We run expedition cruise ships and take guests diving from them. We need a crewed tourist submersible that lives on a ship's deck and is hoisted in and out for each day's dives.

1. It carries a pilot and four passengers of up to 100 kg each to 200 m, seated and dry at normal cabin pressure.
2. Passengers pay for the view. All four must see ahead and out to the side from their seats. Viewports follow ASME PVHO-1.
3. It works a 16-hour day on one charge, mostly drifting and creeping, and makes 2.5 knots in still water. It must also hover, turn and move sideways.
4. It stows in a bay 5.7 m long, 3.3 m wide and 2.5 m high. Without people it weighs at most 9 tonnes.
5. The ship's 12-tonne crane lifts it at one point. The crane's shackle takes a 60 mm pin.
6. Guests board at sea from a tender. The hatch is at least 450 mm clear, and its sill stands at least 0.7 m above calm water.
7. With all main power lost, the pilot can still bring it up. Five people can survive 96 hours inside.
8. For survey work, an arm lifts 20 kg at 1.4 m from its mount, and a sonar looks ahead and down.
9. It lives in salt water and on open decks from -10 to 45 °C, and takes knocks from the tender, reef and seabed.
10. Two people with hand tools can change a failed thruster on deck.
11. We need four boats a year.

The builder is a marine engineering shop that cuts, forms, welds and machines metal, moulds and laminates plastics, and buys from foundries, forges, extruders, window makers and subsea equipment suppliers.

---

The depth and the view pull against each other, so I begin there. At 200 m the sea presses with 2.0 MPa. The stowage bay then limits how I can wrap five people in something clear.

**A window as big as the passenger cabin**

A single clear sphere gives the best view. Five seats and the life-support plant need about 1.9 m² of floor, lying about 0.54 m below the hull's axis. Made round, that floor needs a sphere 1.9 m inside and 2.1 m outside. With 0.27 m below it for the frame and 0.23 m above it for the hatch, the boat would stand 2.6 m high, and the bay has 2.5. A steel cylinder with portholes fits, but fails the passengers. I therefore make the front half clear and the rear half steel: an acrylic dome 1,650 mm across and 80 thick, an acrylic cylinder 1,700 across and 130 thick, then a welded S355 shell of 830 mm radius. Both passenger rows sit behind acrylic. The pilot sits in the steel part and looks forward between their heads, which is the price of this layout.

The stresses are modest. The dome sees 2.0 x 825 / (2 x 80) = 10 MPa, the clear cylinder 2.0 x 850 / 130 = 13 MPa, and the 20 mm steel 2.0 x 830 / 20 = 83 MPa. The upper shell is 25 mm, because the hatch's opening weakens it. A 30 mm trunk round the opening replaces the lost metal.

The hard part is the joint. The sea pushes the clear cylinder endwise with π x 850² x 2.0 = 4.5 MN, and acrylic wants a flat seat. I could machine the 1,830 mm rings, but I don't want to depend on a lathe that large, and welding warps the aft ring anyway. So each window bears, through a neoprene gasket, on a 5 mm stainless seat bedded in 5 mm of chocking resin while it is held against the window's own machined face. The resin carries about 7 MPa under the cylinder's end, against a compressive strength of 150.

At the surface six M20 tie rods hold the joint shut, with 20 kN in each. Between 20 and -10 °C the cylinder shrinks about 1.2 mm more than the rods. Disc springs compressed by 5 mm keep most of their force through that.

For the same reason the hull is fixed to the frame only at the aft ring, by four 20 mm shoulder screws. The middle ring slides on pins with 5 mm of float. When the crane lifts the hull, about 3.9 t of frame and equipment hangs below. If the aft screws took it all, doubled for a snatch, they would see 38 kN x 2 / 4 / 314 mm² = 60 MPa in shear.

**Floating high, yet stowing narrow**

Boarding needs far more buoyancy than diving. Two hard tanks of 380 l bring the boat up. To lift the sill properly I need another 2,600 l. Rigid tanks for that would add about half a metre to each side and make the boat 4 m wide. Fabric bags fold away instead: 1,000 l under each pontoon and 300 l on each stern quarter. The long bags hang on steel rails, so their lift goes into the ribs and not into the fairings.

Two 50 l air cylinders at 300 bar hold 30,000 l. Blowing both hard tanks at 200 m takes about 760 x 21 = 16,000 l. The blow valves are worked by hand. If blowing fails, a hand pump pulls a pin and drops a steel slab of 1,460 x 620 x 50 mm. It weighs 355 kg, and losing it gives about 3 kN of lift.

**Six fixed thrusters**

Two large swivelling thrusters would also steer the boat, but each needs a sealed turning joint, and one fault costs half the thrust. I use six fixed ones: two at the stern, two at the bow toed 30° for turning and sideways motion, and two leaning 25° from upright. Each motor gives 15 Nm at 1,600 rpm, or 2.5 kW, straight to a propeller just under 250 mm across. A dry motor would ask a 20 mm lip seal to hold 2.0 MPa. I fill the housing with oil and let a diaphragm keep it at sea pressure, so the seal only parts oil from water.

At 2.5 knots I assume 4.5 m² of frontal area and a drag coefficient of 0.8. That gives 3.1 kN. Without any losses, 2.5 kW through a duct of this size pushes with about 0.8 kN at that speed, so the four level thrusters, two of them toed in, could only just reach it. Real propellers give perhaps two thirds, which on this drag means about 2 knots. Only a run in the water will show it.

Ten battery modules of 4.2 kWh give 42 kWh. Over 16 hours that is 2.6 kW on average, which suits drifting and creeping but not cruising. They lie in two aluminium pods, low down for stability. A pod is 340 mm across with a 15 mm wall, and should collapse near 69,000 / 3.56 x (15 / 162.5)³ = 15 MPa, seven times the working pressure. The 260 V circuits stay outside the cabin. The cables through the hull carry only 24 V and signals, and the stop button's loop opens the propulsion contactors.

**An arm without gearboxes**

Electric joints would hang sealed gearboxes along the arm. Hydraulic cylinders act directly on the links, and shut valves hold the load. Held straight out, 20 kg is 1.55 m from the shoulder and asks for 304 Nm. I estimate another 200 Nm for the arm itself. The 40/20 mm cylinder pulls 9.4 kN at 100 bar on a shortest lever of 65 mm, which gives 610 Nm. The links are laser-cut stainless trusses over aluminium webs. The sonar sits on a bought tilting unit on the other bow corner. It swings upward through 80°, starting 8° below level; swung fully down, the head would strike the keel's end.

**Making four a year**

This number pays for no press tools. The frame is sawn box section, bent tube and laser-cut plate, all S355, welded and painted. The two stainless window rings are sand castings. Covers and pontoon noses are 5 mm ASA drawn over plugs, and the flanks are bent over a form. A flank is fixed at its middle and slides elsewhere: a change of 40 °C shifts it by about 5 mm at the end screws, and the slots allow 7 mm each way. Ducts and propellers are sintered nylon, since 24 of each a year don't justify a mould.

Floor, seats and plant go in through the open bow before the windows. The hull is pressure-tested, then lowered into the painted frame, which already carries pods, cylinders and thrusters. Arm, aft covers, bags, tanks and pontoon skins follow. Cables run through grommeted ribs, and a steel duct guards them beside each vertical thruster. The hoses for elbow, wrist and jaw cross the shoulder on its axis, so that lifting doesn't pull them.

**Check against the brief**

- Depth and people: to be tested. The stresses above are modest, but the pressure test must prove them.
- View: to the side, met for all four passengers, though the front pair look out just ahead of the middle ring. Ahead, the rear pair look past the front headrests, so their view must be tested from the seats. The windows are bought to PVHO-1, but the bedded seats still need approval.
- 16 hours: not shown yet. All 42 kWh allow a mean of 2.6 kW, of which lamps, cooling and electronics take about 0.7. The day's load has to be worked out against what cold and aged cells still give. At full power on all six thrusters the charge lasts under three hours.
- 2.5 knots: missed on my estimate of about 2, unless the drag proves lower. Half as much thrust again takes 1.5 x √1.5 = 1.8 times the power, so the four level thrusters need 4.6 kW motors in longer housings, with bow cages, drives and cables to match. That leaves hardly any margin on a guessed drag, so the speed must still be proved on the first boat; all six at full power would then empty the batteries in under two hours. Hovering and sideways motion: to be tested. The vertical pair stands aft of the centre of mass, so full power pitches the boat a few degrees.
- Size: met, at 5,110 x 2,990 x 2,250 mm.
- Mass: met. The budget is 7,345 kg. My tally with every trim weight aboard is nearer 8,000, and about 7,600 without them, so it overruns the budget but keeps within the limit.
- Lifting: 8 t is within the crane's 12, and the 60 mm pin fits. With 8 t doubled and taken as a point load it sees 157 kN x 100 / 4 / 21,200 mm³ = 185 MPa, close to the yield of 316. The pin must be of duplex 2205 instead, which yields at 450 MPa. The 20 mm cheeks leave only 19 mm of steel above its hole. Eurocode 3 asks for 78,500 / (2 x 20 x 345) + 2 x 60 / 3 = 46 mm, so they must be made about 30 mm higher there. To be tested with a proof load.
- Hatch: 540 mm clear, met. I estimate the sill at 0.9 m, to be tested. On the hard tanks alone it is only about 0.25 m, so the hatch stays shut until the bags are full. A lock on its handwheel must see to that, freed by the bags' pressure, with an override on both sides for rescue and deck work.
- Power loss: met by the drop weight's 3 kN. Blowing by hand also does it while 16,000 l of air are left, but each surfacing spends about 4,000 l on tanks and bags, so the number of dives between refills must be worked out.
- 96 hours: met on paper for breathing. There are 20,000 l of reserve oxygen, and absorbent for 12,800 l of carbon dioxide, or nearly 27 l per person per hour, where one at rest gives off about 20. Warm clothing against the cold and drinking water for four days must be added.
- Arm: met, 20 kg at 1.65 m. It heels the boat about 2.5° to port, which trim weights correct, and must slew 80° before the elbow rises, to clear a floodlight.
- Sonar: ahead, met. Down, missed beyond 8° below level, because the head tilts only upward from there. It must sit above its tilting axis instead of below, to swing down ahead of the keel's end; the clearance has to be worked out.
- Salt, temperature and knocks: paint, zinc anodes, sliding joints and tube guards are there, but all three are still to be tested.
- Thruster change: met at the bow, with three M8 screws and one plug. A stern thruster lifts out upward, but a buoyancy block hangs about 20 mm above its duct, so the aft deck comes off first. A vertical thruster's duct is wider than the 260 mm gap between aft cover and pontoon, so that cover comes off first. Both are to be tested on the first boat.
- Four a year: the processes suit it, but the shop's hours and the delivery times of windows and castings aren't planned yet.

The model that follows still has the 316 pin, the low lifting cheeks, the small motors and the low-slung sonar, and no hatch lock, warm clothing or drinking water. All seven must be put right before its release.

design.py (build123d, millimetres) builds the pieces and their assembly, and ends with product, the parts list, where each made piece names the folder of its shop programs. Its other words: bodies: what moves as one, the first standing still; joins: how the copies of a body hold; joints: a tree, each at 0 in the pose drawn; stops: copies that meet at the end of a range; loops: pins that close a linkage; couples: gears, screws, belts and cables; cables: drawn only; order: each copy with the way it comes from, and how far; show: about six seconds of the product at work; carries: the load of its use; yearly: how many are made in a year; spec: the ratings, loads, sizes and flows of such a product; drives: what moves each axis; tools: tool points with their payload; balances: it walks, flies, swims or balances. Part 1 of 8:

FILE: design.py
"""Five-person tourist submersible for 200 m, with six thrusters and a hydraulic arm. Bow toward -y, port toward +x."""
import math
from functools import cache

from build123d import *


# ---------------------------------------------------------------- pressure hull
HULL_Z = 1180                                        # hull axis above the deck
RING_R, BORE_R, BOLT_R = 915, 715, 894               # outside, bore and bolt circle of the rings
DOME_Y, DOME_R, DOME_WALL = 160, 825, 80
CLEAR_R, CLEAR_WALL = 850, 130                       # it buckles at seven times the diving depth
MID_RING_Y, MID_RING_W, MID_WEB, MID_BAND_R = 340, 160, 50, 872
SHELL_Y, AFT_RING_T = 1160, 60
# No lathe or mill takes the rings, and they come warped from the mould and from welding. So each window bears on a seat of rolled sheet,
# which is held against the window's own machined face while it is bedded in chocking resin; the bed takes up 4 mm of warp either way
WINDOW_SEAT_R, WINDOW_SEAT_T, SEAT_BED_R, SEAT_BED_T = 870, 5, 866, 5
AFT_RING_Y = SHELL_Y - AFT_RING_T
AFT_SEAT_Y, WINDOW_BAND = AFT_RING_Y - SEAT_BED_T - WINDOW_SEAT_T, (5, 40)
GASKET_T, GASKET_SQUEEZED, WINDOW_SEAL, DOME_PILOT_W = 5, 4, 25, 53      # the gaskets stand as the sea squeezes them at depth
HOLD_LIP_Y, HOLD_SEAT_Y, HOLD_RIM_Y, HOLD_BACK_Y, HOLD_BOSS_Y = -35, 20, 42, 66, 5
HOLD_LIP_R, HOLD_SEAT_R, DOME_GASKET_T = 809, 819, 8
STUDS, STUD_L, STUD_TAKE_UP, TIE_RODS, TIE_ROD_L, HULL_THREAD = 15, 305, 16, 6, 860, 34
DISC_D, DISC_BORE, DISC_PACKS, DISC_STACK = 40, 20.4, 8, 56      # DIN 2093 A 40 in packs of three: 61 free, and 20 kN as fitted
MOUNT_ANGLES = (-18, -42)                            # hull bolts, from the beam downward
HULL_PIN, HULL_PIN_PLAY, HULL_PIN_SUNK, HULL_FLOAT = (20, 40, 16, 22), 0.25, 10, 5      # the mid ring slides on its pins as the acrylic shrinks and swells
HULL_BOLT_SUNK = 20                                  # at the aft ring the same shoulder screws stand in reamed holes, and carry the frame in shear
SHELL_R, SHELL_T, TOP_SHELL_T, SHELL_L = 830, 20, 25, 800      # steel aft hull, thicker round the hatch
SHELL_HUB_T, SHELL_HUB_L = 40, 90                    # a thick first course takes the bending between window seat and shell
HEAD_Y = SHELL_Y + SHELL_L
HEAD_CROWN, HEAD_KNUCKLE, HEAD_HOLE = 1620, 250, 380     # dished end
PORT_PITCH, PORT_ROW, PLATE_T, PLATE_SUNK = 52, 65, 40, 5      # penetrator plate
PIPE_ROWS = [("buoy oil", "depth", "main oxygen", "reserve oxygen", "arm oil", "cold water", "warm water"),
             ("starboard air", "starboard bags", "weight oil", "air supply", "port bags", "port air")]
PIPES = [name for row in PIPE_ROWS for name in row]
PIPE_PORTS = [((k - (len(row) - 1) / 2) * PORT_PITCH, n * PORT_ROW) for n, row in enumerate(PIPE_ROWS) for k in range(len(row))]
PENETRATORS = [(k * PORT_PITCH, 2 * PORT_ROW) for k in (-1, 0, 1)]
LIFT_T, LIFT_X, LIFT_PIN_D = 20, 50, 60
LIFT_PINS = [(370, 2170), (1050, 2180)]              # fender pin, and the hook's pin over the centre of mass
LIFT_CHEEK = [(1244, 2009), (1244, 2215, 60), (770, 2250, 400), (340, 2232, 50), (280, 2170, 30), (320, 2108, 30),
              (1080, 2108, 10), (1100, 2094.2), (1160, 2094.2), (1160, 2009)]
COVER_R, COVER_END_R, COVER_T, COVER_Y, COVER_FLAT, COVER_L = 920, 850, 5, 1164, 330, 760
COVER_TILT, COVER_HALF = 57, 35                      # middle of each cover from the top, and half of its arc
COVER_POSTS = [(y, a) for y in (75, 285) for a in (-22, 22)]
COVER_VENT_D, COVER_VENTS = 30, [(y, a) for y in (130, 220) for a in (-30, 30)]      # air leaves by the upper pair, water by the lower
CLEAT_SPAN, CLEAT_L, CLEAT_H = 210, 400, 42
FAIRING = (125, 220, 320)                            # red fairing over the aft end of a side rail
FAIRING_Z, FAIRING_SCREWS, INSERT_D, INSERT_L = 1085, [(-25, 20), (25, 20)], 10, 13

# ---------------------------------------------------------------- hatch
HATCH_Y, HATCH_BORE, TRUNK_R, TRUNK_T, TRUNK_Z = 1605, 540, 320, 30, 1860      # the trunk makes up for the shell that its opening takes away
SEAT_Z, SEAT_R, HATCH_T, LID_R, LID_RIM_R = 2060, 330, 19.5, 320, 235
FACING, FACED_TO = 0.5, 326                          # seat and lid are ground flat after welding, up to the hinge
LID_Z = SEAT_Z + HATCH_T
LID_DOME_R, LID_CROWN, LID_KNUCKLE, LID_T = 280, 800, 48, 12
LID_SEAL_R, LID_GROOVE_W, LID_GROOVE_DEPTH, DOVETAIL, GROOVE_ENTRY = 294, 11, 5, 60, 12      # the dovetail keeps a 6 mm cord of 50 Shore, which the pawls' ramps squeeze
HINGE_Y, HINGE_Z, HINGE_D, HINGE_T, HINGE_X, HATCH_OPEN = 365, 45, 20, 15, 150, 100
BALANCER_FOOT, BALANCER_PAD, FOOT_SCREWS, PAD_SCREWS = 8, 10, [(53, x) for x in (-60, 60)], [(-55, x) for x in (-35, 35)]      # aft of the hinge, and across
MODULE, PINION_TEETH, WHEEL_TEETH, GEAR_T, GEAR_BORE, BACKLASH = 2.5, 15, 75, 15, 14, 0.2
GEAR_R = MODULE * (PINION_TEETH + WHEEL_TEETH) / 2
GEAR_ANGLES, PAWL_T, PAWL_TIP, PAWL_SCREWS, PAWL_SWING = (30, 150, 270), 12, 176, (40, 68), 72
RAMP_RISE, RAMP_ANGLE, STOP_PIN_R, STOP_PIN_D, STOP_PIN_L = 2, 12, 62, 16, 36
RACE_R, RACE_T, RACE_STUD_R, RACE_STUD_ANGLES, RACE_STUD_L = (222, 260), 15, 245, (10, -55), 70      # bears each pawl next to its tip
EQUALISER_R, EQUALISER_BOSS, EQUALISER_STEM = 190, (40, 22), 16
SPINDLE_D, SLEEVE_D, SLEEVE_L, HANDWHEEL_D, HANDWHEEL_HUB = 25, 50, 125, 220, 30

# ---------------------------------------------------------------- frame
KEEL_X, KEEL_Z, KEEL_W, KEEL_WALL, KEEL_FRONT, KEEL_BACK = 860, 110, 100, 10, -1255, 3380
KEEL_LOW, KEEL_TOP = KEEL_Z - KEEL_W / 2, KEEL_Z + KEEL_W / 2
SKID_WALL, SKID_FRONT, SKID_BACK, SKID_MITRE = 6, 100, 3000, 55
CROSS_YS, CROSS_WALL = (430, 1170, 2280, 2900), 6    # the keels close their ends, so they stay dry
RIB_T, END_RIB_YS = 20, (-980, 2280)
MID_RIB_YS = (MID_RING_Y + MID_RING_W / 2 + HULL_FLOAT + RIB_T / 2, SHELL_Y + RIB_T / 2)
RAIL_X, RAIL_Z, RAIL_D, RAIL_WALL, RAIL_BEND = 1000, 1175, 90, 6, 160
RAIL_CORNERS = [(RAIL_X, 1230, RAIL_Z), (RAIL_X, -1075, RAIL_Z), (1280, -1510, 725), (1280, -1510, 565)]
DOUBLER_T, DOUBLER_Z, DOUBLER_L = 3, 585, 65         # chafing plate on the foot of each rail
GUARD_D, GUARD_WALL = 75, 5
TOP_GUARD_Y, TOP_GUARD_R = -1250, 1320
MID_GUARD_Y, MID_GUARD_R, MID_GUARD_Z = -480, 800, 470
LOW_GUARD_Y, LOW_GUARD_R, LOW_GUARD_Z, LOW_GUARD_ARC, LOW_GUARD_CORNER, LOW_GUARD_END = -1160, 1050, 95, 33, 190, (763, -603)
STERN_GUARD_X, STERN_Y, STERN_GUARD_Z, STERN_GUARD_R = 1218, 3520, 860, 400
STRUT_D, STRUT_WALL, STRUT_FOOT_Y, STRUT_HEAD_Y = 60, 4, -40, -400
COPE_REACH = 130
RIB_WAYS = [(1135, 570, 60), (1010, 760, 220), (865, 300, 90)]      # cable ways and lightening holes
CABLE_DUCT_D, CABLE_DUCT_WALL, CABLE_DUCT_L = 80, 3, 620           # keeps cables and hoses out of the vertical thruster
END_RIB_INNER = [(1046, 1237), (1046, RAIL_Z), (950, RAIL_Z), (895, 1110, 20), (895, 1045, 20), (1040, 1090, 40),
                 (1165, 1060, 60), (1180, 760, 200), (1120, 480, 200), (910, 230), (910, 70), (1015, 70, 30), (1300, 505)]
STEP_X, STEP_W, STEP_L, STEP_Z, STEP_H, STEP_T, STEP_EYE = 1122, 136, 300, 1300, 57, 3, 66
STEP_HOLES = [(1087, 1192), (1147, 1192), (1168, 1165)]      # under the eye
HOUSING_Y, HOUSING_T, HOUSING_IN = -1420, 8, {1: 890, -1: 950}
HOUSING_LOW, HOUSING_TOP, HOUSING_WING = 105, 325, [(1120, 105), (1222, 195), (1105, 325)]
CORNER_T = 15
BUMPER = [(1040, 290, 8), (1105, 305, 8), (1205, 195, 8), (1120, 120, 8), (1065, 120, 8), (1115, 200, 8)]
BUMPER_T, BUMPER_BOLTS = 10, [(1088, 278), (1118, 252), (1140, 205), (1178, 195), (1108, 140), (1146, 166)]
HOUSING_BOLTS = [(-1010, -1390), (-982, -1390)]      # on top of the starboard housing
WING_T, WING = 4, [(1030, 128), (1110, 128), (1190, 197, 5), (1096, 302), (1062, 302), (1140, 212, 5)]      # wear plate on the port housing
TAB_T = 8

# ---------------------------------------------------------------- pontoons
BEAM, FLANK_R, FLANK_Z, FLANK_TOP, FLANK_T, FLANK_EDGE = 2990, 464, 810, 1248, 5, 30
FLANK_UP, FLANK_DOWN, FLANK_LIP = 39, 36, 18         # ends of the round side, and slope of the bottom lip
FLANK_CHIN_Z, FLANK_TILT, FLANK_BASE = 519, 10, (1262, 880)
PONTOON_Y, PONTOON_L = 650, 3310
NOSE_L, NOSE_CREASE, NOSE_EDGE, NOSE_ROUND = 235, -55, 14, 150
NOSE_FACETS = [(-0.40, 0.55), (0.42, 0.80)]          # how fast each facet falls back, upward and outward
STRINGER_W, STRINGER_T, STRINGER_X, STRINGER_L, STRINGER_HOLE = 60, 10, 1210, 3366, 10
FLANK_SCREWS = [-1600 + k * 400 for k in range(9)]
FLANK_SLOT, FLANK_SLEEVE, FLANK_WASHER = (22, 8.4), (6.2, 8, 5.3), (6.4, 18, 1.6)      # the middle screws clamp the flank; at the others it slides on sleeves as it warms and cools
NOSE_SCREW, NOSE_SEAM = 15, 6
TREAD_T, TREAD_TOP, TREAD_LOW, TREAD_MID_L, TREAD_END_L, TREAD_GAP = 2, 1222, 23, 676, 950, 8
TANK = [(1200, 610, 30), (1420, 610, 30), (1465, 760, 200), (1465, 955, 200), (1255, 1232, 30), (1200, 1232, 30)]
TANK_L, TANK_WALL, TANK_EDGE, FLOOD_D, FLOOD_X = 3192, 8, 20, 80, 1290
VENT_Z, VENT_THREAD, VENT_BOSS, VENT_BORE = 1178, 24, 48, 16
TANK_FLUTE_R, TANK_FLUTE_L, TANK_FLUTE_DEPTH, TANK_FLUTES = 60, 440, 12, range(-1500, 1501, 200)      # stiffen the flat side
PAD, PAD_X, PAD_Z, PAD_YS = (120, 60, 25), 1330, 825, (-1200, 0, 1200)
TANK_STRAP_T, TANK_STRAP_W, TANK_STRAP_YS, TANK_STRAP_HOLE = 0.8, 50, (-890, 480, 1125, 2190), -18      # each next to a rib
# Afloat each side's bag swells to 630 across, low and outboard, and each stern bag to 700 across and 800 long, half out of the water:
# the stern bags level the boat and make it stiff in roll. All are drawn folded, as they lie on deck and under water.
BAG_D, BAG_AT, BAG_PORTS = 90, (1338, 432), [(1324, 408), (1352, 408)]
BAG_RAIL_AT, BAG_RAIL_D, BAG_RAIL_WALL = (1340, 455), 50, 4      # takes the bag's lift to the ribs
BAG_BRACKET_T, BAG_BOLTS = 12, [(1215, 562), (1300, 562)]
GIRTH_T, GIRTH_W, GIRTH_YS = 3, 50, range(-350, 1901, 450)       # hold the swollen bag down, clear of the flank
STERN_BAG_D, STERN_BAG_YS, STERN_GIRTH_YS = 100, (2560, 3080), (2620, 2820, 3020)
BAG_VALVES_SIZE, BAG_VALVES_AT, BAG_VALVE_XS = (200, 56, 70), (330, -32), (-60, 0, 60)      # along the aft deck
EDGE_TRIM_L, EDGE_TRIM_AT = 800, 590                 # keeps the swollen stern bags off the deck's edge
AIR_HOLE_D, AIR_HOLE_X, AIR_HOLES = 16, 1250, range(-1560, 1561, 80)
SIDE_DECK_Y, SIDE_DECK_L, SIDE_DECK_T, SIDE_DECK_HOLE, SIDE_DECK_SCREWS = -355, 660, 4, -22, (-300, -150, 0, 150, 300)

# ---------------------------------------------------------------- batteries, gas and electronics
POD_X, POD_Y, POD_Z, POD_D, POD_L, POD_OPENS = 1130, 750, 330, 340, 2700, -40
BOW_WAY, STERN_WAY, GROMMET_T, GROMMET_LIP = (1115, 1140, 70), (POD_X, POD_Z, 50), 3, 6      # cable ways in the end ribs
TUBE_WALL, CAP_T, CAP_SPIGOT, CAP_SCREWS = 15, 20, 30, 8
COLLAR_L, LEAD_IN = 50, (1.5, 4)                     # a turned collar on each end of a tube seats the cap; its cone leads the O-ring in
MODULES, MODULE_L, POD_SWITCH_L, POD_PAD_T = 5, 490, 173, 25       # the pad, squeezed to 17, holds the stack together
MODULE_D, MODULE_FEET = 300, (235, 305)              # a module slides in on its feet, 5 mm clear of a raw bore and its welds
POD_RAIL, POD_RAIL_AT, POD_RAIL_SUNK = 10, (130, 0), 18
TUBE_LINER, POD_BANDS, POD_BAND_W = 2, (55, 105), 25               # rubber keeps the aluminium off the steel; bands from the bow end
POD_SEAT_D, BUTTON_ANODE, POD_ANODE_AT, BOTTLE_ANODE_AT = POD_D + 2 * TUBE_LINER, (40, 14), (0, 48), (0, -50)
STRAP_T, STRAP_W, STRAP_RISE, STRAP_FOOT, STRAP_SCREW, STRAP_DRAW, STRAP_THREAD = 4, 40, 20, 42, 28, 6, 21      # the draw takes up a tube that is 1 % small
AIR_D, AIR_L, AIR_VALVE_L, AIR_ZS = 229, 1450, 60, (312, 636)      # 50 litres: air in the forward pair, oxygen in the after pair
AIR_LINER = 4                                        # rubber takes up a cylinder that is 1 % large
AIR_SEAT_D, END_STOP, END_STOP_GAP, END_STOP_POST_D = AIR_D + 2 * AIR_LINER, (470, 70, 10), 5, 30      # a bar at each end keeps a pair from sliding
OXYGEN_Y, OXYGEN_D, OXYGEN_L, OXYGEN_VALVE_L, OXYGEN_STRIP = 1915, 140, 540, 40, 335      # 7 litres for the day's dives, one on each keel
SENDER_THREAD, SENDER_L = 12, 45                     # a pressure transducer in each cylinder's valve
RACK_X, RACK_FRONT, RACK_BACK, RACK_SILL, TRIM_TANK_Y = 400, 2730, 3070, 285, 2400
BOTTLE_D, BOTTLE_L, BOTTLE_Z = 280, 1000, 985
BOTTLE_SEAT_D = BOTTLE_D + 2 * TUBE_LINER
BOTTLE_PORTS = [(-72, 15), (-24, 15), (24, 15), (72, 15), (-26, 68), (26, 68)]
CHASSIS_V, CHASSIS_T, CHASSIS_W, CHASSIS_L, CHASSIS_SCREWS = -35, 5, 220, 932, [(-45, -72), (45, -72)]
DRIVES = [(x, z) for z in (290, 140, -10) for x in (-54, 54)]
CONTACTORS, CONVERTERS, BOARD_Z, FAN_Z = [(-54, -112), (54, -112)], [(0, -212), (0, -279)], -380, 405
FUSE_AT, PROBE_AT, SHOE_ZS, SHOE_XS, SHOE_T = (-54, -160), (54, -160), (65, -452), (-20, 20), 15
BOARD_W, BOARD_L, BOARD_T, BOARD_RISE = 180, 120, 1.6, 7
BOARD_HOLES = [(x, y) for x in (-84, 0, 84) for y in (-54, 54)]
BOARD_PLUGS = {"supply": (0, 43), "coils": (-62, 43), "drives": (68, 43), "port loom": (-62, -43), "starboard loom": (-12, -43), "cabin": (34, -43), "stop": (68, -43)}
DECK_Y, DECK_Z, DECK_SLOPE, DECK_L, DECK_W, DECK_T = 2365, 1287, 17, 1154, 2200, 6
DECK_SCREWS, GIRDER_SCREWS, GIRDER_X, GIRDER_T, GIRDER_H = (425, 695, 900, 1100), (200, 480, 760, 1040), 1060, 15, 60      # along the deck
DECK_BEAM, DECK_BEAM_AT, BUOY_AT, BUOY_D, BUOY_WELL = (60, 40, 4), 70, (-830, 205), 180, 150
SEA_COOLER_SIZE, SEA_COOLER_AT = (400, 120, 50), (650, 190)
FOAM, FOAM_XS, FOAM_Y, FOAM_PITCH = (520, 500, 275), (-685, 685), 854, 524      # floats and levels the boat under water
FOAM_INSERTS = [(s * FOAM_PITCH / 4, y) for s in (-1, 1) for y in (-180, 180)]
KEEL_FOAM_ROWS, FOAM_BAR, FOAM_BAR_Z = [(1473, 2), (1977, 3)], (50, 10), KEEL_LOW      # place and count; beside the front row a well lets each vertical thruster's jet out
SIDE_FOAM, SIDE_FOAM_AT = (610, 354, 340), (755, 342)      # over each keel, between the two ribs
SIDE_FOAM_INSERTS = [(x, y) for x in (-150, 150) for y in (-152, -97)]
DROP = (1460, 620, 50)
DROP_Y, DROP_GUIDE, WEIGHT_BEAM_XS, RELEASE_Z, RELEASE_D, RELEASE_STROKE = 800, 220, (0, -600, 600), 215, 30, 35
TRIM_HEAD, TRIM_BODY, TRIM_T, TRIM_GRIP, TRIM_BOLT = (120, 58), (76, 540), 50, (95, 26), -49      # five stand in for one passenger; at the full payload all are lifted out
TRIM_X, TRIM_YS, TRIM_PITCH, TRIM_COUNT, TRIM_RACK_T = 1116, (145, 880), 52, 5, 12
PACK_Y, VALVES_Y, ANODE_Y = -330, -720, 2600
VALVES_SIZE, JUNCTION_SIZE, JUNCTION_AT, BIG_EAR = (90, 170, 120), (130, 90, 70), (960, 570), 15

# ---------------------------------------------------------------- thrusters; z from the mounting face toward the propeller
BOW_THRUSTER, BOW_TOE, MOUNT_T, MOUNT_L = (1207, -1468, 435), 30, 15, 380
STERN_MOUNT_Y, LIFT_MOUNT_X, LIFT_MOUNT_Z, LIFT_TILT = 3150, 1010, 935, 25      # the vertical pair blows between hull and battery pod
GUSSET_T, GUSSET_H, GUSSET_END = 10, 100, 85
MOTOR_D, MOTOR_L, MOTOR_FLANGE_D, MOTOR_FLANGE_T, MOUNT_R, MOUNT_SCREWS = 104, 150, 140, 12, 61, (110, 180, 250)
STATOR_D, STATOR_BORE, STATOR_Z, STATOR_L, ROTOR_D = 85, 61.2, -8, 114, 60
ROTOR_END_GAP = 2                                    # the housing's front wall is recessed opposite the rotor
BEARING_Z, TAIL_Z, TAIL_BEARING_Z, CARRIER_L, CARRIER_SPIGOT, TAIL_L, TAIL_FLANGE, TAIL_SCREW_R = 116, -30, 7, 44, 16, 36, 8, 47.3      # the tail's sizes count from TAIL_Z
SEAL_CAP_L, SEAL_SCREW_R, PLUG_Z, PLUG_SEAT_R, PLUG_SEAT_D = 22, 34, -25, 49, 34
OIL_PLUG_L, BLEED_R, BLEED_Z, BLEED_ANGLE = 8, 28, 160, 60      # the motor is filled at its tail, and bled behind the shaft seal
PROP_Z, PROP_HUB_L, PROP_D, PROP_PITCH, BLADES = 174, 40, 250, 190, 3
DRIVE_PIN_Z, DRIVE_PIN_D, DRIVE_PIN_L = 178, 6, 36
DUCT_D, DUCT_BORE, DUCT_Z, DUCT_L, DUCT_SCREW_Z, SPOT_FACE = 300, 256, 130, 105, 118, 0.5
DUCT_FOOT, DUCT_STUDS = (24, 46, 14), (11, 28)     # the foot of each duct strut, and its four bolt heads in one piece with it
CAGE_ROD, CAGE_R, CAGE_H, CAGE_HUB, CAGE_ANGLES = 14, 186, 122, 40, (93, 150, 208)      # three rods that fend off the motor's nose
HOOP_EDGE = math.dist(BOW_THRUSTER[:2], RAIL_CORNERS[-1][:2]) - RAIL_D / 2
HOOP = [(HOOP_EDGE, 135), (HOOP_EDGE, 215), (-205, 150, 60), (-236, 85, 60), (-236, -110), (-140, -110)]

# ---------------------------------------------------------------- arm; reach from the slew axis, and height
SLEW_AT, BASE_T, POST_D, POST_COLLAR, LEVER_T = (785, -1300), 20, 40, 22, 12
BASE_BOLTS = [(x, y) for x in (838, 882) for y in (-1200, -1060)]
HUB_Z, HUB_H, HUB_L, HUB_SCREWS, LEVER_SCREW = 204, 106, 114, [(s, z) for s in (-40, 40) for z in (240, 292)], 44
SLEW_LEVER, SLEW_ANCHOR, SLEW_RAM_Z, EYE_POST_D = (706, -1224), (700, -925), 220, 28
SHOULDER, ELBOW, WRIST, HAND_ANGLE = (96, 297), (59, 823), (512, 622), -79
SHOULDER_RAM, ELBOW_RAM = ((33, 375), (70, 671)), ((178, 470), (141, 760))
WRIST_ANCHOR, WRIST_LEVER = (290, 759), (-10, 54)
UPPER_NODES, UPPER_SPACERS = [(52, 461), (26, 617), (126, 627)], [(110, 465), (104, 625)]
FORE_NODES, FORE_SPACERS = [(151, 845), (311, 650), (429, 673), (400, 638)], [(151, 845), (311, 650)]
INNER_W, LINER_T, FORE_T, UPPER_T, FLANGE_T, END_PLAY, TRUSS_BAR, LINER_BORDER = 54, 6, 6, 8, 1, 0.2, 12, 22
FORE_W = INNER_W + 2 * (LINER_T + FORE_T)
UPPER_IN = FORE_W + 2 * FLANGE_T + END_PLAY
UPPER_W = UPPER_IN + 2 * (LINER_T + UPPER_T)
PIN_D, PIN_PLAY, BUSH_D, EYE_W, EYE_R = 20, 0.05, 23, 30, 19
RAM_PIN_D, RAM_BUSH_D, RAM_EYE_R = 28, 32, 24        # the two pins that take a cylinder's push across the whole width of the upper arm
HOSE_TIES, HOSE_TIE = [(110, 905, 0), (240, 850, -25)], (56, 8, 12)      # place and slope on the forearm's crest; across, through and along the hoses
RAM_SIZES, ARM_RANGES = [(40, 20)] * 3 + [(32, 16)], (100, 95, 120, 90)      # bore and rod, and the swing of slew, shoulder, elbow and wrist
WRIST_FOOT, WRIST_LUG, WRIST_SCREWS = 60, 16, [(x, y) for x in (-44, 44) for y in (-17, 17)]
ROTATOR_END, ROTATOR_D, JAW_RAM_Z, PALM_Z, PALM_T = 290, 90, 305, 375, 20
JAW_FLANGE_R, JAW_PILOT, JAW_DOWEL, JAW_PORT, JAW_PORTS = 31.5, (40, 5), 6, 3, (-12, 12)      # ISO 9409-1-63-4-M6, with two oil ports in its pilot
FINGER_X, FINGER_Z, FINGER_W, FINGER_L, FINGER_TIP, JAW_STROKE, PALM_PLATE_T = 45, 430, 39, 115, 30, 12, 10
FINGER_TAIL_T, PALM_W, PALM_L, PALM_SCREWS, JAW_RAM_SCREWS = 12.5, 40, 110, (-40, 40), (-21, 21)

# ---------------------------------------------------------------- lamps and sensors
FLOOD = (90, 170, 45)
FLOOD_SCREWS, BOW_FLOOD_X, BOW_FLOOD_Z, SIDE_FLOOD = (-30, 30), 190, 1012, (975, 1590)
SIDE_TAB_ANGLES, MAST_ANGLES = (22, 27), (102, 108)
SPOT_D, SPOT_L, TOP_SPOT, LOW_SPOT = 80, 95, (923, 1080), (559, 371)
FLASHER_AT, PHONE_AT = (-215, 2125), (-295, 2115)
PLATFORM_Y, PLATFORM_D, HYDROPHONE_AT, CLAMP_XS = -1095, 310, (-254, -1130), (-180, 195)
TIE_LUG_T, TIE_LUG_Y, LUG_EYE, LUG_EYE_AT, AERIAL_L = 20, -1050, (24, 30), (891, -1010), 115
SONAR_AXIS, SONAR_HEAD, SONAR_AT, SONAR_DIP = (-1342, 215), (95, 120, 78), (-15, -80), 8

# ---------------------------------------------------------------- cabin
BEARER_X, BEARER_W, BEARER_H, BEARER_WALL, BEARER_FRONT, BEARER_BACK, FLOOR_Z, FLOOR_T = 200, 60, 100, 8, -40, 1930, 630, 8
FLOOR_WEB_YS, FLOOR_SCREW_YS = (1290, 1850), (-10, 500, 1290, 1900)
SEATS = [(-325, 345), (325, 345), (-310, 1060), (310, 1060), (0, 1790)]
SEAT_PAN_Z, SEAT_T, SEAT_W, SEAT_PAN_L, SEAT_RAKE, SEAT_BASE_W, SEAT_FEET = 745, 5, 390, 410, 11, 210, [(x, y) for x in (-70, 70) for y in (-270, -70)]
SEAT_SHELL_T, PIPING_INSETS, PIPING_H = 6, (19, 25), 2.5
SEAT_BACK = [(185, 90, 20), (200, 300, 200), (180, 490, 40), (112, 525, 30), (98, 640, 75)]
HEADREST_SEAM, GRAB_D, GRAB = 505, 14, [(30, 570), (190, 570), (150, 380)]
CONSOLE_X, CONSOLE_Y, CONSOLE_W, CONSOLE_H, CONSOLE_T, CONSOLE_DESK, CONSOLE_SLOPE = 330, 1520, 200, 400, 5, 330, 50      # one on each side of the pilot, whose legs lie along the aisle
SCRUBBER_AT, SPARE_SCRUBBER_AT, COOLER_AT, PUMP_AT = (-215, 2010), (350, 1810), (215, 2020), (232, 1745)
RESERVE_AT, BLOW_AT, LOCKER_AT = (335, 1300), (-262, 1760), (0, 2020)      # emergency batteries, blow valves and breathing sets
SHELF_AT, SHELF_Z, SHELF_W, SHELF_L, SHELF_T = (640, 1600), 850, 185, 520, 8      # on each wall, for the reserve of absorbent

# ---------------------------------------------------------------- standard parts
BOND = 0.05                                          # play of a bonded round seat
PLUG_L, PLUG_THREAD = 55, 20                         # the M20 bulkhead fittings
ALLOY_BEND = 9                                       # inside radius of the bent aluminium pieces
PITCH = {3: 0.5, 4: 0.7, 5: 0.8, 6: 1, 8: 1.25, 10: 1.5, 12: 1.75, 16: 2, 20: 2.5, 24: 3}
CLEARANCE = {3: 3.4, 4: 4.5, 5: 5.5, 6: 6.6, 8: 9, 10: 11, 12: 13.5, 16: 17.5, 20: 22}
CAP_HEAD = {3: (5.5, 2.5), 4: (7, 3), 5: (8.5, 4), 6: (10, 5), 8: (13, 6), 10: (16, 8), 12: (18, 10), 16: (24, 14)}      # ISO 4762: head, key
BUTTON_HEAD = {6: (10.5, 3.3, 4), 8: (14, 4.4, 5)}                                                                    # ISO 7380: head, height, key
HEX_HEAD = {8: (13, 5.3), 10: (16, 6.4), 12: (18, 7.5), 16: (24, 10), 20: (30, 12.5)}                                 # ISO 4017: flats, height
NUT_H = {10: 8.4, 20: 18}                                                                                             # ISO 4032
WASHER = {6: (6.4, 12, 1.6), 8: (8.4, 16, 1.6), 20: (21, 37, 3)}                                                      # ISO 7089: bore, outside, thickness
UP, DOWN = (Align.CENTER, Align.CENTER, Align.MIN), (Align.CENTER, Align.CENTER, Align.MAX)


# ================================================================ drawing aids
def sin(angle):
    return math.sin(math.radians(angle))


def cos(angle):
    return math.cos(math.radians(angle))


def tan(angle):
    return math.tan(math.radians(angle))


def polar(radius, angle, centre=(0, 0)):
    return centre[0] + radius * cos(angle), centre[1] + radius * sin(angle)


def heading(a, b):
    return math.degrees(math.atan2(b[1] - a[1], b[0] - a[0]))


def frame(origin, z=(0, 0, 1), x=None):
    return Location(Plane(origin, x_dir=x, z_dir=z))


def rounded_path(points, radii, closed=False):
    """Lines through the points, with an arc of its radius at each corner."""
    points, ends = [Vector(*p) for p in points], []
    for k, (point, radius) in enumerate(zip(points, radii)):
        if not radius:
            ends.append((point, None, point))
            continue
        back, on = (points[k - 1] - point).normalized(), (points[(k + 1) % len(points)] - point).normalized()
        half = back.get_angle(on) / 2
        ends.append((point + back * (radius / tan(half)), point + (back + on).normalized() * (radius / sin(half) - radius), point + on * (radius / tan(half))))
    edges = []
    for k, (start, middle, end) in enumerate(ends):
        if middle is not None:
            edges.append(Edge.make_three_point_arc(start, middle, end))
        following = ends[(k + 1) % len(ends)][0]
        if (closed or k + 1 < len(ends)) and (following - end).length > 1e-4:
            edges.append(Edge.make_line(end, following))
    return Wire(edges)


def outline(*corners):
    """A face through corners (x, y) or (x, y, radius)."""
    face = Face(rounded_path([c[:2] for c in corners], [c[2] if len(c) > 2 else 0 for c in corners], closed=True))
    return face if face.normal_at().Z > 0 else -face


def mirrored_outline(side):
    return outline(*side, *[(-x, *rest) for x, *rest in side[::-1]])


def shifted(corners, by):
    """An open line of corners, moved to its left; the radii follow."""
    out = []
    for k, corner in enumerate(corners):
        before = heading(corners[k - 1], corner) if k else heading(corner, corners[1])
        turn = ((heading(corner, corners[k + 1]) if k + 1 < len(corners) else before) - before + 180) % 360 - 180
        radius = corner[2] - math.copysign(1, turn) * by if len(corner) > 2 else 0
        out.append((*polar(by / cos(turn / 2), before + turn / 2 + 90, corner), radius))
    return out


def band(corners, thickness):
    """Section of a bent sheet that lies to the left of a line of corners."""
    return outline(*corners, *shifted(corners, thickness)[::-1])


def bar(a, b, width):
    """A flat bar with round ends from a to b."""
    ends = [polar(width / 2 * math.sqrt(2), heading(a, b) + turn, end) for end, turn in ((a, 135), (a, -135), (b, -45), (b, 45))]
    return outline(*[(*p, width / 2) for p in ends])


def wrap(*circles):
    """A taut outline round circles (x, y, radius), taken anticlockwise."""
    normals = [heading(a, b) - math.degrees(math.acos((a[2] - b[2]) / math.dist(a[:2], b[:2]))) for a, b in zip(circles, circles[1:] + circles[:1])]
    edges = []
    for k, circle in enumerate(circles):
        start, arc = normals[k - 1], (normals[k] - normals[k - 1]) % 360
        following = circles[(k + 1) % len(circles)]
        edges.append(Edge.make_three_point_arc(*[polar(circle[2], start + arc * f, circle) for f in (0, 0.5, 1)]))
        edges.append(Edge.make_line(polar(circle[2], normals[k], circle), polar(following[2], normals[k], following)))
    return Face(Wire(edges))


def half_section(*corners):
    """The section (radius, z) of a round piece, ready to revolve about z."""
    return Plane.XZ * outline(*corners)


def zones(radius, start, end, count, centre=(0, 0)):
    """A long arc of a section (radius, z), in equal lengths."""
    step = (end - start) / count
    return [Plane.XZ * Edge.make_three_point_arc(*[polar(radius, start + (k + f) * step, centre) for f in (0, 0.5, 1)]) for k in range(count)]


def dish(bore_r, crown, knuckle):
    """A dished end's knuckle: the angle at which the crown takes over, and the height of the crown's centre."""
    angle = math.degrees(math.acos((bore_r - knuckle) / (crown - knuckle)))
    return angle, -(crown - knuckle) * sin(angle)


def dish_section(bore_r, crown, knuckle, wall, hole):
    angle, centre = dish(bore_r, crown, knuckle)
    top = lambda t: math.degrees(math.acos(hole / 2 / (crown + t)))
    edges = [Edge.make_line((bore_r, 0, 0), (bore_r + wall, 0, 0)), Plane.XZ * Edge.make_line(*[polar(crown + t, top(t), (0, centre)) for t in (0, wall)])]
    for t in (0, wall):
        edges += zones(knuckle + t, 0, angle, 3, (bore_r - knuckle, 0)) + zones(crown + t, angle, top(t), 4, (0, centre))
    return Face(Wire(edges))


def drill(d, depth, *places):
    """Holes that go down from each place."""
    with Locations(*places):
        Cylinder(d / 2, depth, align=DOWN, mode=Mode.SUBTRACT)


def tap(d, engaged, *places):
    """Blind threads, with room under the screw's tip for the tap's lead and the drill's point."""
    drill(d, math.ceil(engaged + 3.5 * PITCH[d] + 0.3 * d), *places)


def counterbore(d, depth, *places):
    """Seats for a shoulder, which end in the drill's point."""
    with Locations(*places):
        add(Solid.revolve(half_section((0, 0), (d / 2, 0), (d / 2, -depth), (0, -depth - d / 2 / tan(118 / 2))), 360, Axis.Z), mode=Mode.SUBTRACT)


def round_corner(sketch, near, radius):
    fillet(sketch.vertices().sort_by_distance((*near, 0))[0], radius)


def pierce(d, *places):
    """Round holes in the sketch."""
    with Locations(*places):
        Circle(d / 2, mode=Mode.SUBTRACT)


def boss(d, height, *places):
    with Locations(*places):
        Cylinder(d / 2, height, align=UP)


def block(size, *places, mode=Mode.ADD):
    with Locations(*places):
        Box(*size, align=UP, mode=mode)


def gear_face(teeth):
    """Involute spur gear, 20 degrees, with a tooth on +x."""
    pitch_r = MODULE * teeth / 2
    base_r, tip_r, root_r = pitch_r * cos(20), pitch_r + MODULE, pitch_r - 1.25 * MODULE
    involute = lambda r: math.degrees(math.tan(a := math.acos(min(base_r / r, 1))) - a)
    half = lambda r: math.degrees((math.pi * MODULE / 2 - BACKLASH) / (2 * pitch_r)) + involute(pitch_r) - involute(r)
    low = max(base_r, root_r)
    flank, edges = (low, (low + tip_r) / 2, tip_r), []
    for k in range(teeth):
        at, gap = 360 * k / teeth, 360 / teeth
        for way in (-1, 1):
            edges.append(Edge.make_three_point_arc(*[polar(r, at + way * half(r)) for r in flank]))
            if low > root_r:
                edges.append(Edge.make_line(polar(root_r, at + way * half(low)), polar(low, at + way * half(low))))
        edges.append(Edge.make_three_point_arc(*[polar(tip_r, at + f * half(tip_r)) for f in (-1, 0, 1)]))
        edges.append(Edge.make_three_point_arc(*[polar(root_r, a) for a in (at + half(low), at + gap / 2, at + gap - half(low))]))
    face = Face(Wire(edges))
    return face if face.normal_at().Z > 0 else -face


# ================================================================ standard parts
@cache
def make_screw(kind, d, length):
    with BuildPart() as screw:
        shank = [(0, -length), (d / 2 - 0.5, -length), (d / 2, 0.5 - length), (d / 2, 0)]
        if kind == "ISO4017":
            flats, height = HEX_HEAD[d]
            revolve(half_section(*shank, (0, 0)), Axis.Z)
            with BuildSketch():
                RegularPolygon(flats / 2, 6, major_radius=False)
            extrude(amount=height)
        else:
            head, height, key = BUTTON_HEAD[d] if kind == "ISO7380" else (CAP_HEAD[d][0], d, CAP_HEAD[d][1])
            crown = [(head / 2, height * 0.3), (key * 0.65, height)] if kind == "ISO7380" else [(head / 2, height * 0.9), (head / 2 - d / 10, height)]
            revolve(half_section(*shank, (head / 2, 0), *crown, (0, height)), Axis.Z)
            with BuildSketch(Plane.XY.offset(height)):
                RegularPolygon(key / 2, 6, major_radius=False)
            extrude(amount=-height * 0.55, mode=Mode.SUBTRACT)
    return screw.part


@cache
def make_shoulder_screw(d, length, thread, thread_l):
    """ISO 7379."""
    with BuildPart() as screw:
        revolve(half_section((0, -length - thread_l), (thread / 2, -length - thread_l), (thread / 2, -length), (d / 2 - PIN_PLAY / 2, -length),
                             (d / 2 - PIN_PLAY / 2, 0), (d * 0.75, 0), (d * 0.75, d * 0.7), (0, d * 0.7)), Axis.Z)
        with BuildSketch(Plane.XY.offset(d * 0.7)):
            RegularPolygon(d / 4, 6, major_radius=False)
        extrude(amount=-d * 0.4, mode=Mode.SUBTRACT)
    return screw.part


def make_nut(d, height, domed=False):
    flats = HEX_HEAD[d][0]
    with BuildPart() as nut:
        with BuildSketch():
            RegularPolygon(flats / 2, 6, major_radius=False)
        extrude(amount=height)
        if domed:
            revolve(half_section((0, height), (flats * 0.475, height), (flats * 0.475, 2 * d, flats * 0.45), (0, 2 * d)), Axis.Z)
        boss_depth = 1.2 * d if domed else height
        drill(d, boss_depth, (0, 0, boss_depth))
    return nut.part


@cache
def make_ring(bore, outside, height):
    """A washer, a bearing's ring, a rod (no bore) or any other plain round part, standing on z = 0."""
    with BuildPart() as ring:
        Cylinder(outside / 2, height, align=UP)
        if bore:
            drill(bore, height, (0, 0, height))
    return ring.part


def make_threaded_rod(d, length):
    with BuildPart() as rod:
        Cylinder(d / 2, length, align=DOWN)
    return rod.part


def make_o_ring(bore, cord):
    with BuildPart() as ring:
        Torus((bore + cord) / 2, cord / 2)
    return ring.part


def make_bush(bore, outside, length, flange_d, flange_t):
    """Flanged polymer bush; its flange lies above z = 0."""
    with BuildPart() as bush:
        revolve(half_section((bore / 2, -length), (outside / 2, -length), (outside / 2, 0), (flange_d / 2, 0), (flange_d / 2, flange_t), (bore / 2, flange_t)), Axis.Z)
    return bush.part


def make_connector():
    """Wet-mateable bulkhead connector, M20, with its keyed plug and locking sleeve."""
    flats, sleeve_d = 27, 28
    with BuildPart() as connector:
        revolve(half_section((0, -PLUG_THREAD), (10, -PLUG_THREAD), (10, 12), (sleeve_d / 2, 12), (sleeve_d / 2, 36), (8, PLUG_L), (0, PLUG_L)), Axis.Z)
        with BuildSketch():
            RegularPolygon(flats / 2, 6, major_radius=False)
        extrude(amount=9)
    return connector.part


def make_pipe_penetrator():
    """Bulkhead union, M20, with an O-ring under its hexagon."""
    with BuildPart() as union:
        revolve(half_section((2, -PLUG_THREAD), (10, -PLUG_THREAD), (10, 30), (7, 30), (7, PLUG_L), (2, PLUG_L)), Axis.Z)
        with BuildSketch():
            RegularPolygon(13.5, 6, major_radius=False)
            pierce(4, (0, 0))
        extrude(amount=9)
    return union.part


VALVE_L, VALVE_THREAD = 55, 18


def make_hull_valve():
    """Needle valve that shuts a pipe off right at the hull."""
    body, knob_r = 13, 9
    with BuildPart() as valve:
        revolve(half_section((2, -VALVE_THREAD), (10, -VALVE_THREAD), (10, 0), (body, 0), (body, 42), (7, 42), (7, VALVE_L), (2, VALVE_L)), Axis.Z)
        stem = frame((0, 8, 26), (0, 1, 0))
        boss(8, 16, stem)
        boss(2 * knob_r, 9, stem * Pos(0, 0, 16))
    return valve.part


def make_disc_springs():
    """Packs of discs, set face to face."""
    pitch, pack = DISC_STACK / DISC_PACKS, 6.75
    inside, outside = DISC_BORE / 2, DISC_D / 2
    seam = lambda r, k: [(r, k * pitch - pitch + pack), (r + (5 if r == inside else -5), k * pitch), (r, k * pitch + pitch - pack)]
    with BuildPart() as stack:
        revolve(half_section((inside, 0), (outside, 0), *[p for k in range(2, DISC_PACKS, 2) for p in seam(outside, k)], (outside, DISC_STACK), (inside, DISC_STACK),
                             *[p for k in range(1, DISC_PACKS, 2) for p in seam(inside, k)][::-1]), Axis.Z)
    return stack.part


def make_grommet(way):
    """Rubber edge trim round a cable way in a rib."""
    rim, half = way[2] / 2, RIB_T / 2
    side = [(rim, half), (rim + GROMMET_LIP, half), (rim + GROMMET_LIP, half + GROMMET_T), (rim - GROMMET_T, half + GROMMET_T, GROMMET_T)]
    with BuildPart() as grommet:
        revolve(half_section(*side, *[(r, -z, *rest) for r, z, *rest in side[::-1]]), Axis.Z)
    return grommet.part


# ================================================================ pressure hull; z of the rings points to the bow
DOME_BACK = MID_RING_Y - MID_WEB / 2 - GASKET_SQUEEZED
CLEAR_FRONT = MID_RING_Y + MID_WEB / 2 + GASKET_SQUEEZED
STUD_POINTS = [polar(BOLT_R, 90 + 360 * k / STUDS) for k in range(STUDS)]
ROD_POINTS = [polar(BOLT_R, 360 * k / TIE_RODS) for k in range(TIE_RODS)]
RIB_BOLTS = [polar(BOLT_R, a) for a in MOUNT_ANGLES]
MOUNT_POINTS = [(s * x, y) for s in (1, -1) for x, y in RIB_BOLTS]
AFT_RING_BOLTS = [frame((*p, 0), (0, 0, -1)) for p in MOUNT_POINTS]
SIDE_TAB_POINTS = [polar(BOLT_R, a) for a in SIDE_TAB_ANGLES]
MAST_POINTS = [polar(BOLT_R, a) for a in MAST_ANGLES]
HEAD_TOP = dish(SHELL_R - SHELL_T, HEAD_CROWN, HEAD_KNUCKLE)[1] + math.sqrt(HEAD_CROWN ** 2 - HEAD_HOLE ** 2 / 4)


def make_dome():
    skirt, inside = DOME_Y - DOME_BACK, DOME_R - DOME_WALL
    rim = [(DOME_R, 0, 0), (DOME_R, 0, skirt), (inside, 0, skirt), (inside, 0, 0)]
    edges = [*zones(DOME_R, 0, 90, 6), *zones(inside, 0, 90, 6), Edge.make_line((0, 0, inside), (0, 0, DOME_R)), *[Edge.make_line(a, b) for a, b in zip(rim, rim[1:])]]
    with BuildPart() as dome:
        add(Solid.revolve(Face(Wire(edges)), 360, Axis.Z), clean=False)
    return dome.part


def make_clear_cylinder():
    return make_ring(2 * (CLEAR_R - CLEAR_WALL), 2 * CLEAR_R, AFT_SEAT_Y - GASKET_SQUEEZED - CLEAR_FRONT)


def make_hull_gasket():
    return make_ring(2 * (BORE_R + 5), 2 * CLEAR_R, GASKET_T)


def make_window_seal():
    """One at each end of the cylinder, bonded into its band and squeezed 12 %: it centres the window, and seals it at the surface."""
    bore = CLEAR_R + 0.3
    return make_ring(2 * bore, 2 * (bore + WINDOW_SEAL), WINDOW_SEAL)


def make_dome_pilot():
    """Does the same for the dome's skirt"""
    bore = DOME_R + 0.3
    return make_ring(2 * bore, 2 * (bore + DOME_PILOT_W), WINDOW_SEAL)


def make_window_band():
    """Half a hoop of flat bar on the aft ring, which holds that end's seal."""
    thickness, width = WINDOW_BAND
    with BuildPart() as hoop:
        revolve(half_section((MID_BAND_R, 0), (MID_BAND_R + thickness, 0), (MID_BAND_R + thickness, width), (MID_BAND_R, width)), Axis.Z, 179.98)
    return hoop.part


def make_dome_gasket():
    with BuildPart() as gasket:
        revolve(half_section((HOLD_LIP_R, -HOLD_LIP_Y), (HOLD_SEAT_R, -HOLD_SEAT_Y), (HOLD_SEAT_R - DOME_GASKET_T + 1, -HOLD_SEAT_Y), (HOLD_LIP_R - DOME_GASKET_T, -HOLD_LIP_Y)), Axis.Z)
    return gasket.part


HOLD_BORE = [(HOLD_LIP_R, -HOLD_LIP_Y), (HOLD_SEAT_R, -HOLD_SEAT_Y), (846, -HOLD_SEAT_Y, 4), (MID_BAND_R, -HOLD_BACK_Y)]


def make_hold_down_ring(drilled=True):
    lip_w, boss_d, draft = 17, 35, 1
    with BuildPart() as ring:
        revolve(half_section(*HOLD_BORE, (RING_R - draft / 2, -HOLD_BACK_Y), (RING_R, -HOLD_RIM_Y), (HOLD_LIP_R + lip_w, -HOLD_LIP_Y)), Axis.Z)
        with Locations(*[(*p, -HOLD_RIM_Y) for p in STUD_POINTS]):
            Cone(boss_d / 2, boss_d / 2 - draft, HOLD_RIM_Y - HOLD_BOSS_Y, align=UP)
        face = max(ring.faces().filter_by(GeomType.CONE), key=lambda f: len(f.inner_wires()))
        fillet([edge for wire in face.inner_wires() for edge in wire.edges()], 2)
        if drilled:
            drill(CLEARANCE[16], HOLD_BACK_Y, *[(*p, -HOLD_BOSS_Y) for p in STUD_POINTS])
    return ring.part


def make_window_seat():
    return make_ring(2 * (BORE_R + 1), 2 * WINDOW_SEAT_R, WINDOW_SEAT_T)


def make_seat_bed():
    return make_ring(2 * (BORE_R + 1), 2 * SEAT_BED_R, SEAT_BED_T)


def make_mid_ring(machined=True):
    """Cast in one piece: the seats of both windows are bedded on its web."""
    half, web, draft, edge = MID_RING_W / 2, MID_WEB / 2 - WINDOW_SEAT_T - SEAT_BED_T, 2, 3
    side = [(BORE_R + 1, web), (MID_BAND_R, web, MID_BAND_R - SEAT_BED_R), (MID_BAND_R + draft, half), (RING_R - draft - edge, half), (RING_R - draft, half - edge)]
    with BuildPart() as ring:
        revolve(half_section((BORE_R, 0), *side, (RING_R, 0), *[(r, -z, *rest) for r, z, *rest in side[::-1]]), Axis.Z)
        if machined:
            pins = [frame((*p, -half), (0, 0, -1)) for p in MOUNT_POINTS]
            tap(16, HULL_THREAD + STUD_TAKE_UP, *[(*p, half) for p in STUD_POINTS])
            tap(20, HULL_THREAD, *[frame((*p, -half), (0, 0, -1)) for p in ROD_POINTS])
            tap(16, HULL_THREAD, *pins)
            counterbore(HULL_PIN[0] + HULL_PIN_PLAY, HULL_PIN_SUNK, *pins)
    return ring.part

def make_aft_ring():
    with BuildPart() as ring:
        with BuildSketch():
            Circle(RING_R)
            pierce(2 * BORE_R, (0, 0))
            pierce(CLEARANCE[20], *ROD_POINTS)
        extrude(amount=AFT_RING_T)
        tap(16, HULL_BOLT_SUNK + HULL_PIN[3] - 2, *AFT_RING_BOLTS)
        counterbore(HULL_PIN[0], HULL_BOLT_SUNK, *AFT_RING_BOLTS)
        tap(8, 12, *[(s * x, y, AFT_RING_T) for s in (1, -1) for x, y in SIDE_TAB_POINTS + MAST_POINTS])
    return ring.part


def make_shell(wall, start, end, hatch=False):
    """Upper or lower half of a course of the steel shell, about z; start and end count from the aft ring."""
    inside = SHELL_R - wall
    with BuildPart() as shell:
        with BuildSketch(Plane.XY.offset(-start)):
            Circle(SHELL_R)
            pierce(2 * inside, (0, 0))
            Rectangle(2 * SHELL_R, SHELL_R, align=(Align.CENTER, Align.MAX), mode=Mode.SUBTRACT)
        extrude(amount=start - end)
        if hatch:      # cut square to the plate, so that it opens outward as the bevel for the trunk's weld
            rim = [polar(TRUNK_R + 0.15, a) for a in range(0, 360, 15)]
            cuts = [Wire([Edge.make_spline([(x * h / math.sqrt(inside ** 2 - x * x), h, z + SHELL_Y - HATCH_Y) for x, z in rim], periodic=True, parameters=list(range(len(rim) + 1)))])
                    for h in (inside - 100, SHELL_R + 20)]
            add(Solid.make_loft(cuts, ruled=True), mode=Mode.SUBTRACT)
    return shell.part


def make_upper_shell():
    return make_shell(TOP_SHELL_T, SHELL_HUB_L, SHELL_L, hatch=True)


def make_lower_shell():
    return make_shell(SHELL_T, SHELL_HUB_L, SHELL_L)


def make_shell_hub():
    return make_shell(SHELL_HUB_T, 0, SHELL_HUB_L)


def make_dished_end():
    with BuildPart() as end:
        add(Solid.revolve(dish_section(SHELL_R - SHELL_T, HEAD_CROWN, HEAD_KNUCKLE, SHELL_T, HEAD_HOLE), 360, Axis.Z), clean=False)
    return end.part


def make_penetrator_plate(drilled=True):
    radius, low, high = HEAD_HOLE / 2 - 0.2, -PLATE_SUNK, PLATE_T - PLATE_SUNK
    with BuildPart() as plate:
        revolve(half_section((0, low), (radius - 1, low), (radius, low + 1), (radius, high - 1), (radius - 1, high), (0, high)), Axis.Z)
        if drilled:
            drill(20, PLATE_T, *[(*p, high) for p in PENETRATORS + PIPE_PORTS])
    return plate.part


def make_lifting_cheek():
    with BuildPart() as cheek:
        with BuildSketch():
            add(outline(*LIFT_CHEEK))
            pierce(LIFT_PIN_D + 0.2, *LIFT_PINS)
        extrude(amount=LIFT_T / 2, both=True)
    return cheek.part


def make_lifting_pin():
    half, radius = LIFT_X + LIFT_T / 2 + 10, LIFT_PIN_D / 2
    with BuildPart() as pin:
        revolve(half_section((0, -half), (radius - 2, -half), (radius, 2 - half), (radius, half - 2), (radius - 2, half), (0, half)), Axis.Z)
    return pin.part


COVER_BASE = COVER_R * cos(COVER_HALF)


def cover_body(inset, past=0):
    """The cover's shape, x along the hull, z out from its base."""
    corners = shifted([(COVER_L + past, COVER_END_R - past * (COVER_R - COVER_END_R) / (COVER_L - COVER_FLAT)), (COVER_FLAT, COVER_R, 300), (-past, COVER_R)], inset)
    section = outline(*corners, (-past, 0), (COVER_L + past, 0))
    return Solid.revolve(Pos(0, 0, -COVER_BASE) * section, 180, Axis((0, 0, -COVER_BASE), (1, 0, 0)))


def cover_post(along, angle, radius):
    return frame((along, radius * sin(angle), radius * cos(angle) - COVER_BASE), (0, sin(angle), cos(angle)), (1, 0, 0))


def make_aft_cover():
    with BuildPart() as cover:
        add(cover_body(0, 20))
        add(cover_body(COVER_T, 30), mode=Mode.SUBTRACT)
        Box(COVER_L, 2 * COVER_R, COVER_R, align=(Align.MIN, Align.CENTER, Align.MIN), mode=Mode.INTERSECT)
        drill(CLEARANCE[8], 3 * COVER_T, *[cover_post(y, a, COVER_R + 1) for y, a in COVER_POSTS])
        drill(COVER_VENT_D, 3 * COVER_T, *[cover_post(y, a, COVER_R + 1) for y, a in COVER_VENTS])
    return cover.part


def make_cover_post():
    radius, length = 12, COVER_R - COVER_T - SHELL_R - 0.1
    with BuildPart() as post:
        revolve(half_section((0, 0), (radius, 0), (radius, length - 1), (radius - 1, length), (0, length)), Axis.Z)
        tap(8, 18, (0, 0, length))
    return post.part


def make_cleat():
    """Cleat on two feet, for a hand line of 1 kN."""
    horn_d, foot_d = 24, 30
    with BuildPart() as cleat:
        with BuildSketch(Plane.XY.offset(CLEAT_H - horn_d * 0.75)):
            SlotOverall(CLEAT_L, foot_d + 4)
        extrude(amount=horn_d * 0.75)
        fillet(cleat.edges().filter_by(Plane.XY), 7)
        feet = [(s * CLEAT_SPAN / 2, 0, 0) for s in (1, -1)]
        boss(foot_d - 6, CLEAT_H - 10, *feet)
        drill(CLEARANCE[8], CLEAT_H, *[(x, y, CLEAT_H) for x, y, _ in feet])
    return cleat.part


def make_rail_fairing():
    width, length, height = FAIRING
    wall, corner = 4, 50
    with BuildPart() as fairing:
        for inset, mode in ((0, Mode.ADD), (wall, Mode.SUBTRACT)):
            half = width / 2 - inset
            section = outline((-half, -inset), (half, -inset), (half, height - inset, corner - inset), (-half, height - inset, corner - inset))
            extrude(Plane.XZ.offset(-inset) * section, amount=2 * inset - length, mode=mode)
        with Locations(*[frame((x, 0, z), (0, 1, 0)) for x, z in FAIRING_SCREWS]):
            Cylinder(11, 26, align=UP)
        drill(INSERT_D, INSERT_L, *[frame((x, 0, z), (0, -1, 0)) for x, z in FAIRING_SCREWS])
        drill(8.5, INSERT_L + 5, *[frame((x, 0, z), (0, -1, 0)) for x, z in FAIRING_SCREWS])
        drill(RAIL_D + 4, 2 * wall, frame((0, -1, RAIL_Z - FAIRING_Z), (0, -1, 0)))
    return fairing.part


# ================================================================ hatch; z from the lid's underside
def make_trunk():
    with BuildPart() as trunk:
        revolve(half_section((TRUNK_R - TRUNK_T, 0), (TRUNK_R, 0), (TRUNK_R, SEAT_Z - TRUNK_Z), (TRUNK_R - TRUNK_T, SEAT_Z - TRUNK_Z)), Axis.Z, 359.9)
    return trunk.part


def make_hatch_seat():
    with BuildPart() as seat:
        with BuildSketch():
            Circle(SEAT_R)
            with Locations((0, HINGE_Y - 35)):
                RectangleRounded(2 * HINGE_X + 80, 210, 20)
            pierce(HATCH_BORE, (0, 0))
            pierce(8, *[(x, HINGE_Y + aft) for aft, x in FOOT_SCREWS])
        extrude(amount=HATCH_T + FACING)
        block((4 * SEAT_R, 4 * SEAT_R, FACING), (0, FACED_TO - 2 * SEAT_R, HATCH_T), mode=Mode.SUBTRACT)
    return seat.part
